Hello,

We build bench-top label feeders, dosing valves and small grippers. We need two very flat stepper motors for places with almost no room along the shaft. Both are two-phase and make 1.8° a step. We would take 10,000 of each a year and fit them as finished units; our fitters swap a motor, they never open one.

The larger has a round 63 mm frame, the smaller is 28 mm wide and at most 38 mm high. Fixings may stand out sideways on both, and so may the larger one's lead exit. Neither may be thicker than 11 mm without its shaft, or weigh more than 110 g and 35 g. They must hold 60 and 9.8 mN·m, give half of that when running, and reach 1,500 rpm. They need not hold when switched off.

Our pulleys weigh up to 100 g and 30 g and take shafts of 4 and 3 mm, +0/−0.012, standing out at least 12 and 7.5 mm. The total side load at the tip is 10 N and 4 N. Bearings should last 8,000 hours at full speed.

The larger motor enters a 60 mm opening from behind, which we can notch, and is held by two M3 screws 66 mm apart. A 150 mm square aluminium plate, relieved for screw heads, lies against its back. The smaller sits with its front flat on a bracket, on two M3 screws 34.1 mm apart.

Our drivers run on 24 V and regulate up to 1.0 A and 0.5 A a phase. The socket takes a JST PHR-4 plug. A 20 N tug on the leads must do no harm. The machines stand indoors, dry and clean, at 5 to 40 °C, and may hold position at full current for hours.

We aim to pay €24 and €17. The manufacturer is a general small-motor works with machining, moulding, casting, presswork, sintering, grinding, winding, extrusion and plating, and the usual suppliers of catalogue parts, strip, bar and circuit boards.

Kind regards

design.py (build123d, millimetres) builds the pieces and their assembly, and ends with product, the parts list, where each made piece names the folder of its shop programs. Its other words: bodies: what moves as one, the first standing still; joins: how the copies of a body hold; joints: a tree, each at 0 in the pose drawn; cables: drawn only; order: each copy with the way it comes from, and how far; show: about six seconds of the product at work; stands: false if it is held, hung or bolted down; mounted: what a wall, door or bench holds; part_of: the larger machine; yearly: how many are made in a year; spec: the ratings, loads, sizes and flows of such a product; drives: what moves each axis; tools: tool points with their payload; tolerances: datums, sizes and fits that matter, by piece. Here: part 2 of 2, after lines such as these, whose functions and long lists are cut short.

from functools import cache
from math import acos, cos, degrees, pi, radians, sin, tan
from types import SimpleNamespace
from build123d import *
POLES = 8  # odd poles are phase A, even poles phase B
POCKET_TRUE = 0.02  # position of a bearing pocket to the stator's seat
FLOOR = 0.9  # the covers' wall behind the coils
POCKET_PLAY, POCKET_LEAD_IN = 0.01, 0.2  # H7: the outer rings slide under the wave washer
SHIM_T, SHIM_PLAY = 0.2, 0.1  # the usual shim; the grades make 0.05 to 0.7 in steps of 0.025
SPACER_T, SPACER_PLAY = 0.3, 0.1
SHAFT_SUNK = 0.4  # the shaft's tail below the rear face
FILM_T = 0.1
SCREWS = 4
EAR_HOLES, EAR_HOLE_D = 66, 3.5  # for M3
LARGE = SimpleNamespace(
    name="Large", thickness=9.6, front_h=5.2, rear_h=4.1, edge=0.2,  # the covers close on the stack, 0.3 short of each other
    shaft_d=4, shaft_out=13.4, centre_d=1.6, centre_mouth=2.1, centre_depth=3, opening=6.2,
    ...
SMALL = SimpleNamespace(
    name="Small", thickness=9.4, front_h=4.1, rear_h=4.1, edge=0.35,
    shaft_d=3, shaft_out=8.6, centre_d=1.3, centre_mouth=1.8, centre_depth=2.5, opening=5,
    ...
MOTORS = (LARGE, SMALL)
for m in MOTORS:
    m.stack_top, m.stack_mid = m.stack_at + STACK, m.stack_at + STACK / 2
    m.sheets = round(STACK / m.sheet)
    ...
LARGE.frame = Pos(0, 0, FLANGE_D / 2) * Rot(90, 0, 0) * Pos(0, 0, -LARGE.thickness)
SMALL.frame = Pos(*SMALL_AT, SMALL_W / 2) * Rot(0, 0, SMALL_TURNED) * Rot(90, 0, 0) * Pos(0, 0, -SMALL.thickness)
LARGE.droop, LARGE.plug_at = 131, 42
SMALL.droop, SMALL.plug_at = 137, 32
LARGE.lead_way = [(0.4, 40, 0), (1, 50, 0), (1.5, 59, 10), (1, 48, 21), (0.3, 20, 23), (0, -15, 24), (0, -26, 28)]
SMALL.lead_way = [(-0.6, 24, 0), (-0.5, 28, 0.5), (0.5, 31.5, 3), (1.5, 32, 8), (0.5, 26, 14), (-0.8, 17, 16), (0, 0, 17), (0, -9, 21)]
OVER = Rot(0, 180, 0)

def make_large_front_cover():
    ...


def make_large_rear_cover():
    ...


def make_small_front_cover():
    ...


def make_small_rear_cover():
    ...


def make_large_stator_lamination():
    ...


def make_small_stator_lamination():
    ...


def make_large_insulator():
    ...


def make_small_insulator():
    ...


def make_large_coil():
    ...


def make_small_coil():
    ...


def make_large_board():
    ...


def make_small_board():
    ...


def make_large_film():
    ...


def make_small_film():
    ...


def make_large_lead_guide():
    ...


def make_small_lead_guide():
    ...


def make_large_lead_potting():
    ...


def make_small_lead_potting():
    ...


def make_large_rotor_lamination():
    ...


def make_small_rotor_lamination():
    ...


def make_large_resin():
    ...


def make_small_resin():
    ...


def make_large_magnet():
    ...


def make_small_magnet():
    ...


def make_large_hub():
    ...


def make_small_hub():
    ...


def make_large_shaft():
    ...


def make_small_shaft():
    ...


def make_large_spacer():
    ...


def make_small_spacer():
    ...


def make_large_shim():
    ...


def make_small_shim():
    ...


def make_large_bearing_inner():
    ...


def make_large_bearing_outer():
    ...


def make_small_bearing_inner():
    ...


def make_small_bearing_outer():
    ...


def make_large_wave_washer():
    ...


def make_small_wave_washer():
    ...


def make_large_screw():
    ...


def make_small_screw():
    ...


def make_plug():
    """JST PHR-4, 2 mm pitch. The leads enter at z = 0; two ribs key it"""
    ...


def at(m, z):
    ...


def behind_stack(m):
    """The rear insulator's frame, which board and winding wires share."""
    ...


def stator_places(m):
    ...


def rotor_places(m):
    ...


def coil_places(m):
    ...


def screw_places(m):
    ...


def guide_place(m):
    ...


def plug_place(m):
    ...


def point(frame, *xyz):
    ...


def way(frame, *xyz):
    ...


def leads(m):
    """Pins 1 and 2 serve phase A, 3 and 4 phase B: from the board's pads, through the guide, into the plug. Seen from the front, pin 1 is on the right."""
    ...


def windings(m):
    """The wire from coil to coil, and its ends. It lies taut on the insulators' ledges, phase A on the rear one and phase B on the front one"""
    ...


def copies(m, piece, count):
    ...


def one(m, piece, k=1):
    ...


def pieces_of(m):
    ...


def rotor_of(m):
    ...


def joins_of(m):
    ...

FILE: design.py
def tolerances_of(m):
    """The fits that centre the rotor in the stator. The lamination's holds for the bonded stack."""
    def cover(height, seat, lip):
        wall = [0, 0, (seat + height) / 2]
        return {"datums": [wall],
                "features": [{"at": wall, "d": m.seat_d, "size": m.seat_band},
                             {"at": [0, 0, lip + m.bearing_w / 2], "d": m.bearing_d + POCKET_PLAY, "size": m.pocket_band, "position": POCKET_TRUE}]}

    return {f"{m.name} rear cover": cover(m.rear_h, m.rear_seat, m.rear_lip), f"{m.name} front cover": cover(m.front_h, m.front_seat, m.front_lip),
            f"{m.name} stator lamination": {"features": [{"at": [0, 0, m.sheet / 2], "d": m.stator_d, "size": "h5"}]}}


def order_of(m):
    front, rear = way(m.frame, 0, 0, 1), way(m.frame, 0, 0, -1)

    def put(names, side, travel=15):
        return {"put": names if isinstance(names, list) else [names], "from": side, "travel": travel}

    def bearing(k):
        return [one(m, "bearing inner", k), one(m, "bearing outer", k)]

    stator, cores, n = copies(m, "stator lamination", m.sheets), copies(m, "rotor lamination", 2 * m.core_sheets), m.core_sheets
    coils = copies(m, "coil", POLES)

    def pack(name, sheets, note):
        return {"group": f"{m.name} {name}", "steps": [{"put": sheets[:1]}, *[put(s, front) for s in sheets[1:]]], "note": note}

    return [
        pack("stack", stator, "bond under pressure at 190 C; gauge the height; grind bore and outside of the stack in one holding; wash"),
        *[pack(name, sheets, "bond under pressure at 190 C, marks in line") for name, sheets in (("rear core", cores[:n]), ("front core", cores[n:]))],
        {"group": f"{m.name} stator", "steps": [
            {"put": [f"@{m.name} stack"]}, put(one(m, "insulator", 1), rear), put(one(m, "insulator", 2), front),
            *[{"put": coils[k::2], "in_place": "wound", "note": "start on a post, lay each link on the ledge, end on a post"} for k in (0, 1)],
            {**put(one(m, "board"), rear), "note": "solder the tails to the lands and the leads to the pads"},
            put(one(m, "lead guide"), [0, 0, 1]), {"put": [one(m, "lead potting")], "in_place": "poured", "note": "then varnish the winding, and oil the bore"}]},
        {"group": f"{m.name} rotor", "steps": [
            {"put": [one(m, "hub")]}, put(one(m, "shaft"), front, 25),
            # The magnet goes in unmagnetised; it is magnetised in the closed motor.
            put(f"@{m.name} rear core", front, 25), put(one(m, "magnet"), front, 25), {**put(f"@{m.name} front core", front, 25), "note": "turned over: its mark lies on the other side of the flat"},
            {"put": [one(m, "resin")], "in_place": "poured", "note": "cure; grind teeth and nose of the rotor between the shaft's centres; wash and oil"},
            put(one(m, "spacer", 1), rear), put(bearing(1), rear), put(one(m, "spacer", 2), front, 25), put(bearing(2), front, 25)]},
        {"group": f"{m.name} front", "steps": [{"put": [one(m, "front cover")]}, put(one(m, "film", 2), rear)]},
        put(one(m, "rear cover"), rear), put(one(m, "film", 1), front),
        {**put(one(m, "shim"), front), "note": f"picked from the gauged stack, pockets and bearings, to leave the washer {m.washer_room} with the screws tight"},
        put(one(m, "wave washer"), front), put(f"@{m.name} stator", front), put(f"@{m.name} rotor", front),
        {**put(f"@{m.name} front", front, 22), "note": "pushed home on two guide pins through the screw holes"}, put(copies(m, "screw", SCREWS), rear, 12),
        put(f"Plug-{MOTORS.index(m) + 1}", [0, 0, 1]),
    ]


if __name__ == "__main__":
    L, S, plug = LARGE, SMALL, make_plug()
    large_stator, large_rotor, large_insulator, large_coil = make_large_stator_lamination(), make_large_rotor_lamination(), make_large_insulator(), make_large_coil()
    large_film, large_spacer, large_screw = make_large_film(), make_large_spacer(), make_large_screw()
    large_inner, large_outer = make_large_bearing_inner(), make_large_bearing_outer()
    small_stator, small_rotor, small_insulator, small_coil = make_small_stator_lamination(), make_small_rotor_lamination(), make_small_insulator(), make_small_coil()
    small_film, small_spacer, small_screw = make_small_film(), make_small_spacer(), make_small_screw()
    small_inner, small_outer = make_small_bearing_inner(), make_small_bearing_outer()

    assembly = Compound(children=[
        L.frame * make_large_rear_cover(),  # Large rear cover-1
        at(L, L.thickness) * OVER * make_large_front_cover(),  # Large front cover-1
        *[place * large_stator for place in stator_places(L)],  # Large stator lamination
        behind_stack(L) * large_insulator,  # Large insulator-1
        at(L, L.stack_top) * large_insulator,  # Large insulator-2
        *[place * large_coil for place in coil_places(L)],  # Large coil
        behind_stack(L) * make_large_board(),  # Large board-1
        *[at(L, z) * large_film for z in (FLOOR, L.thickness - FLOOR - FILM_T)],  # Large film
        guide_place(L) * make_large_lead_guide(),  # Large lead guide-1
        guide_place(L) * make_large_lead_potting(),  # Large lead potting-1
        at(L, SHAFT_SUNK) * make_large_shaft(),  # Large shaft-1
        at(L, L.hub_at) * make_large_hub(),  # Large hub-1
        *[place * large_rotor for place in rotor_places(L)],  # Large rotor lamination
        at(L, L.rotor_at + L.core_t) * make_large_magnet(),  # Large magnet-1
        at(L, L.rotor_at) * make_large_resin(),  # Large resin-1
        *[at(L, z) * large_spacer for z in (L.web_from - SPACER_T, L.web_to)],  # Large spacer
        *[at(L, z) * large_inner for z in L.bearings_at],  # Large bearing inner
        *[at(L, z) * large_outer for z in L.bearings_at],  # Large bearing outer
        at(L, L.rear_lip) * make_large_shim(),  # Large shim-1
        at(L, L.rear_lip + SHIM_T) * make_large_wave_washer(),  # Large wave washer-1
        *[place * large_screw for place in screw_places(L)],  # Large screw
        plug_place(L) * plug,  # Plug-1

        S.frame * make_small_rear_cover(),  # Small rear cover-1
        at(S, S.thickness) * OVER * make_small_front_cover(),  # Small front cover-1
        *[place * small_stator for place in stator_places(S)],  # Small stator lamination
        behind_stack(S) * small_insulator,  # Small insulator-1
        at(S, S.stack_top) * small_insulator,  # Small insulator-2
        *[place * small_coil for place in coil_places(S)],  # Small coil
        behind_stack(S) * make_small_board(),  # Small board-1
        *[at(S, z) * small_film for z in (FLOOR, S.thickness - FLOOR - FILM_T)],  # Small film
        guide_place(S) * make_small_lead_guide(),  # Small lead guide-1
        guide_place(S) * make_small_lead_potting(),  # Small lead potting-1
        at(S, SHAFT_SUNK) * make_small_shaft(),  # Small shaft-1
        at(S, S.hub_at) * make_small_hub(),  # Small hub-1
        *[place * small_rotor for place in rotor_places(S)],  # Small rotor lamination
        at(S, S.rotor_at + S.core_t) * make_small_magnet(),  # Small magnet-1
        at(S, S.rotor_at) * make_small_resin(),  # Small resin-1
        *[at(S, z) * small_spacer for z in (S.web_from - SPACER_T, S.web_to)],  # Small spacer
        *[at(S, z) * small_inner for z in S.bearings_at],  # Small bearing inner
        *[at(S, z) * small_outer for z in S.bearings_at],  # Small bearing outer
        at(S, S.rear_lip) * make_small_shim(),  # Small shim-1
        at(S, S.rear_lip + SHIM_T) * make_small_wave_washer(),  # Small wave washer-1
        *[place * small_screw for place in screw_places(S)],  # Small screw
        plug_place(S) * plug,  # Plug-2
    ])

product = {
    "name": "Ultra-flat hybrid stepper motors, 63 mm and 28 mm",
    "yearly": 10000,
    "pieces": {**pieces_of(LARGE), **pieces_of(SMALL),
               "Plug": {"bought": "plug JST PHR-4 with four crimp contacts, 2 A", "material": "PA6", "finish": "white plastic", "grams": 0.3}},
    "bodies": {"frame": [one(LARGE, "rear cover")], **{f"{m.name.lower()} rotor": rotor_of(m) for m in MOTORS}},
    "joins": [*joins_of(LARGE), *joins_of(SMALL)],
    "tolerances": {**tolerances_of(LARGE), **tolerances_of(SMALL)},
    "joints": [{"name": f"{m.name.lower()} shaft", "type": "hinge", "on": "frame", "moves": f"{m.name.lower()} rotor",
                "at": point(m.frame, 0, 0, m.stack_mid), "axis": way(m.frame, 0, 0, 1)} for m in MOTORS],
    # Direct drives: half the holding torque while running, and 1,500 rpm at most, where the large motor needs nearly all of the 24 V.
    "drives": [{"joint": f"{m.name.lower()} shaft", "by": [one(m, "stator lamination"), one(m, "rotor lamination")],
                "rated": m.holding / 2, "peak": m.holding, "speed": 9000, "brake": False} for m in MOTORS],
    "tools": [{"on": one(m, "shaft"), "at": point(m.frame, 0, 0, m.thickness + m.shaft_out), "payload_kg": m.load_kg} for m in MOTORS],
    # Supply: each motor has a chopper driver of its own in the host machine, two H-bridges on 24 V DC; its enable input is the stop.
    # Large: 1.0 A and 3.8 V a phase. Small: 0.5 A and 1.85 V a phase. The driver limits the current; the plugs bear 2 A a pin.
    # With both phases on, the large motor loses 7.6 W cold and 10.4 W hot. From winding to rear face is 4.2 K/W, and a 150 mm square of aluminium on that face adds 3.
    # In a 40 C room the winding then rises 75 K, to 115 C, within class B, and the leads reach about 80 C. With less of a heat sink, the driver must halve the current at rest.
    # Phase A: plug pin 1, lead, board, coils 1, 3, 5, 7 in alternating senses, board, lead, pin 2.
    # Phase B: plug pin 3, lead, board, coils 2, 4, 6, 8 in alternating senses, board, lead, pin 4.
    # There is no brake, encoder, sensor or fan.
    "cables": [cable for m in MOTORS for cable in (*leads(m), *windings(m))],
    "order": [*order_of(LARGE), *order_of(SMALL)],
    "show": [
        *[{"move": {"large shaft": 90 * k, "small shaft": -90 * k}, "seconds": 0.5} for k in range(1, 5)],
        {"move": {"large shaft": 1080, "small shaft": -1440}, "seconds": 2, "steady": True},
        {"move": {"large shaft": 0, "small shaft": 0}, "seconds": 2},
    ],
    "stands": False,
    "part_of": "robot",
    "mounted": [one(LARGE, "rear cover"), one(SMALL, "front cover")],
    "spec": {"grams": LARGE.grams + SMALL.grams, "volts": 24,
             "mates": [[one(LARGE, "rear cover"), f"holes {EAR_HOLES}"], [one(SMALL, "front cover"), "M3"]],
             "loads": [*[{"joint": f"{m.name.lower()} shaft", "newton_metres": m.holding} for m in MOTORS],
                       *[{"on": one(m, "shaft"), "newtons": m.side_load, "way": [0, 0, -1], "at": point(m.frame, 0, 0, m.thickness + m.shaft_out)} for m in MOTORS]]},
}
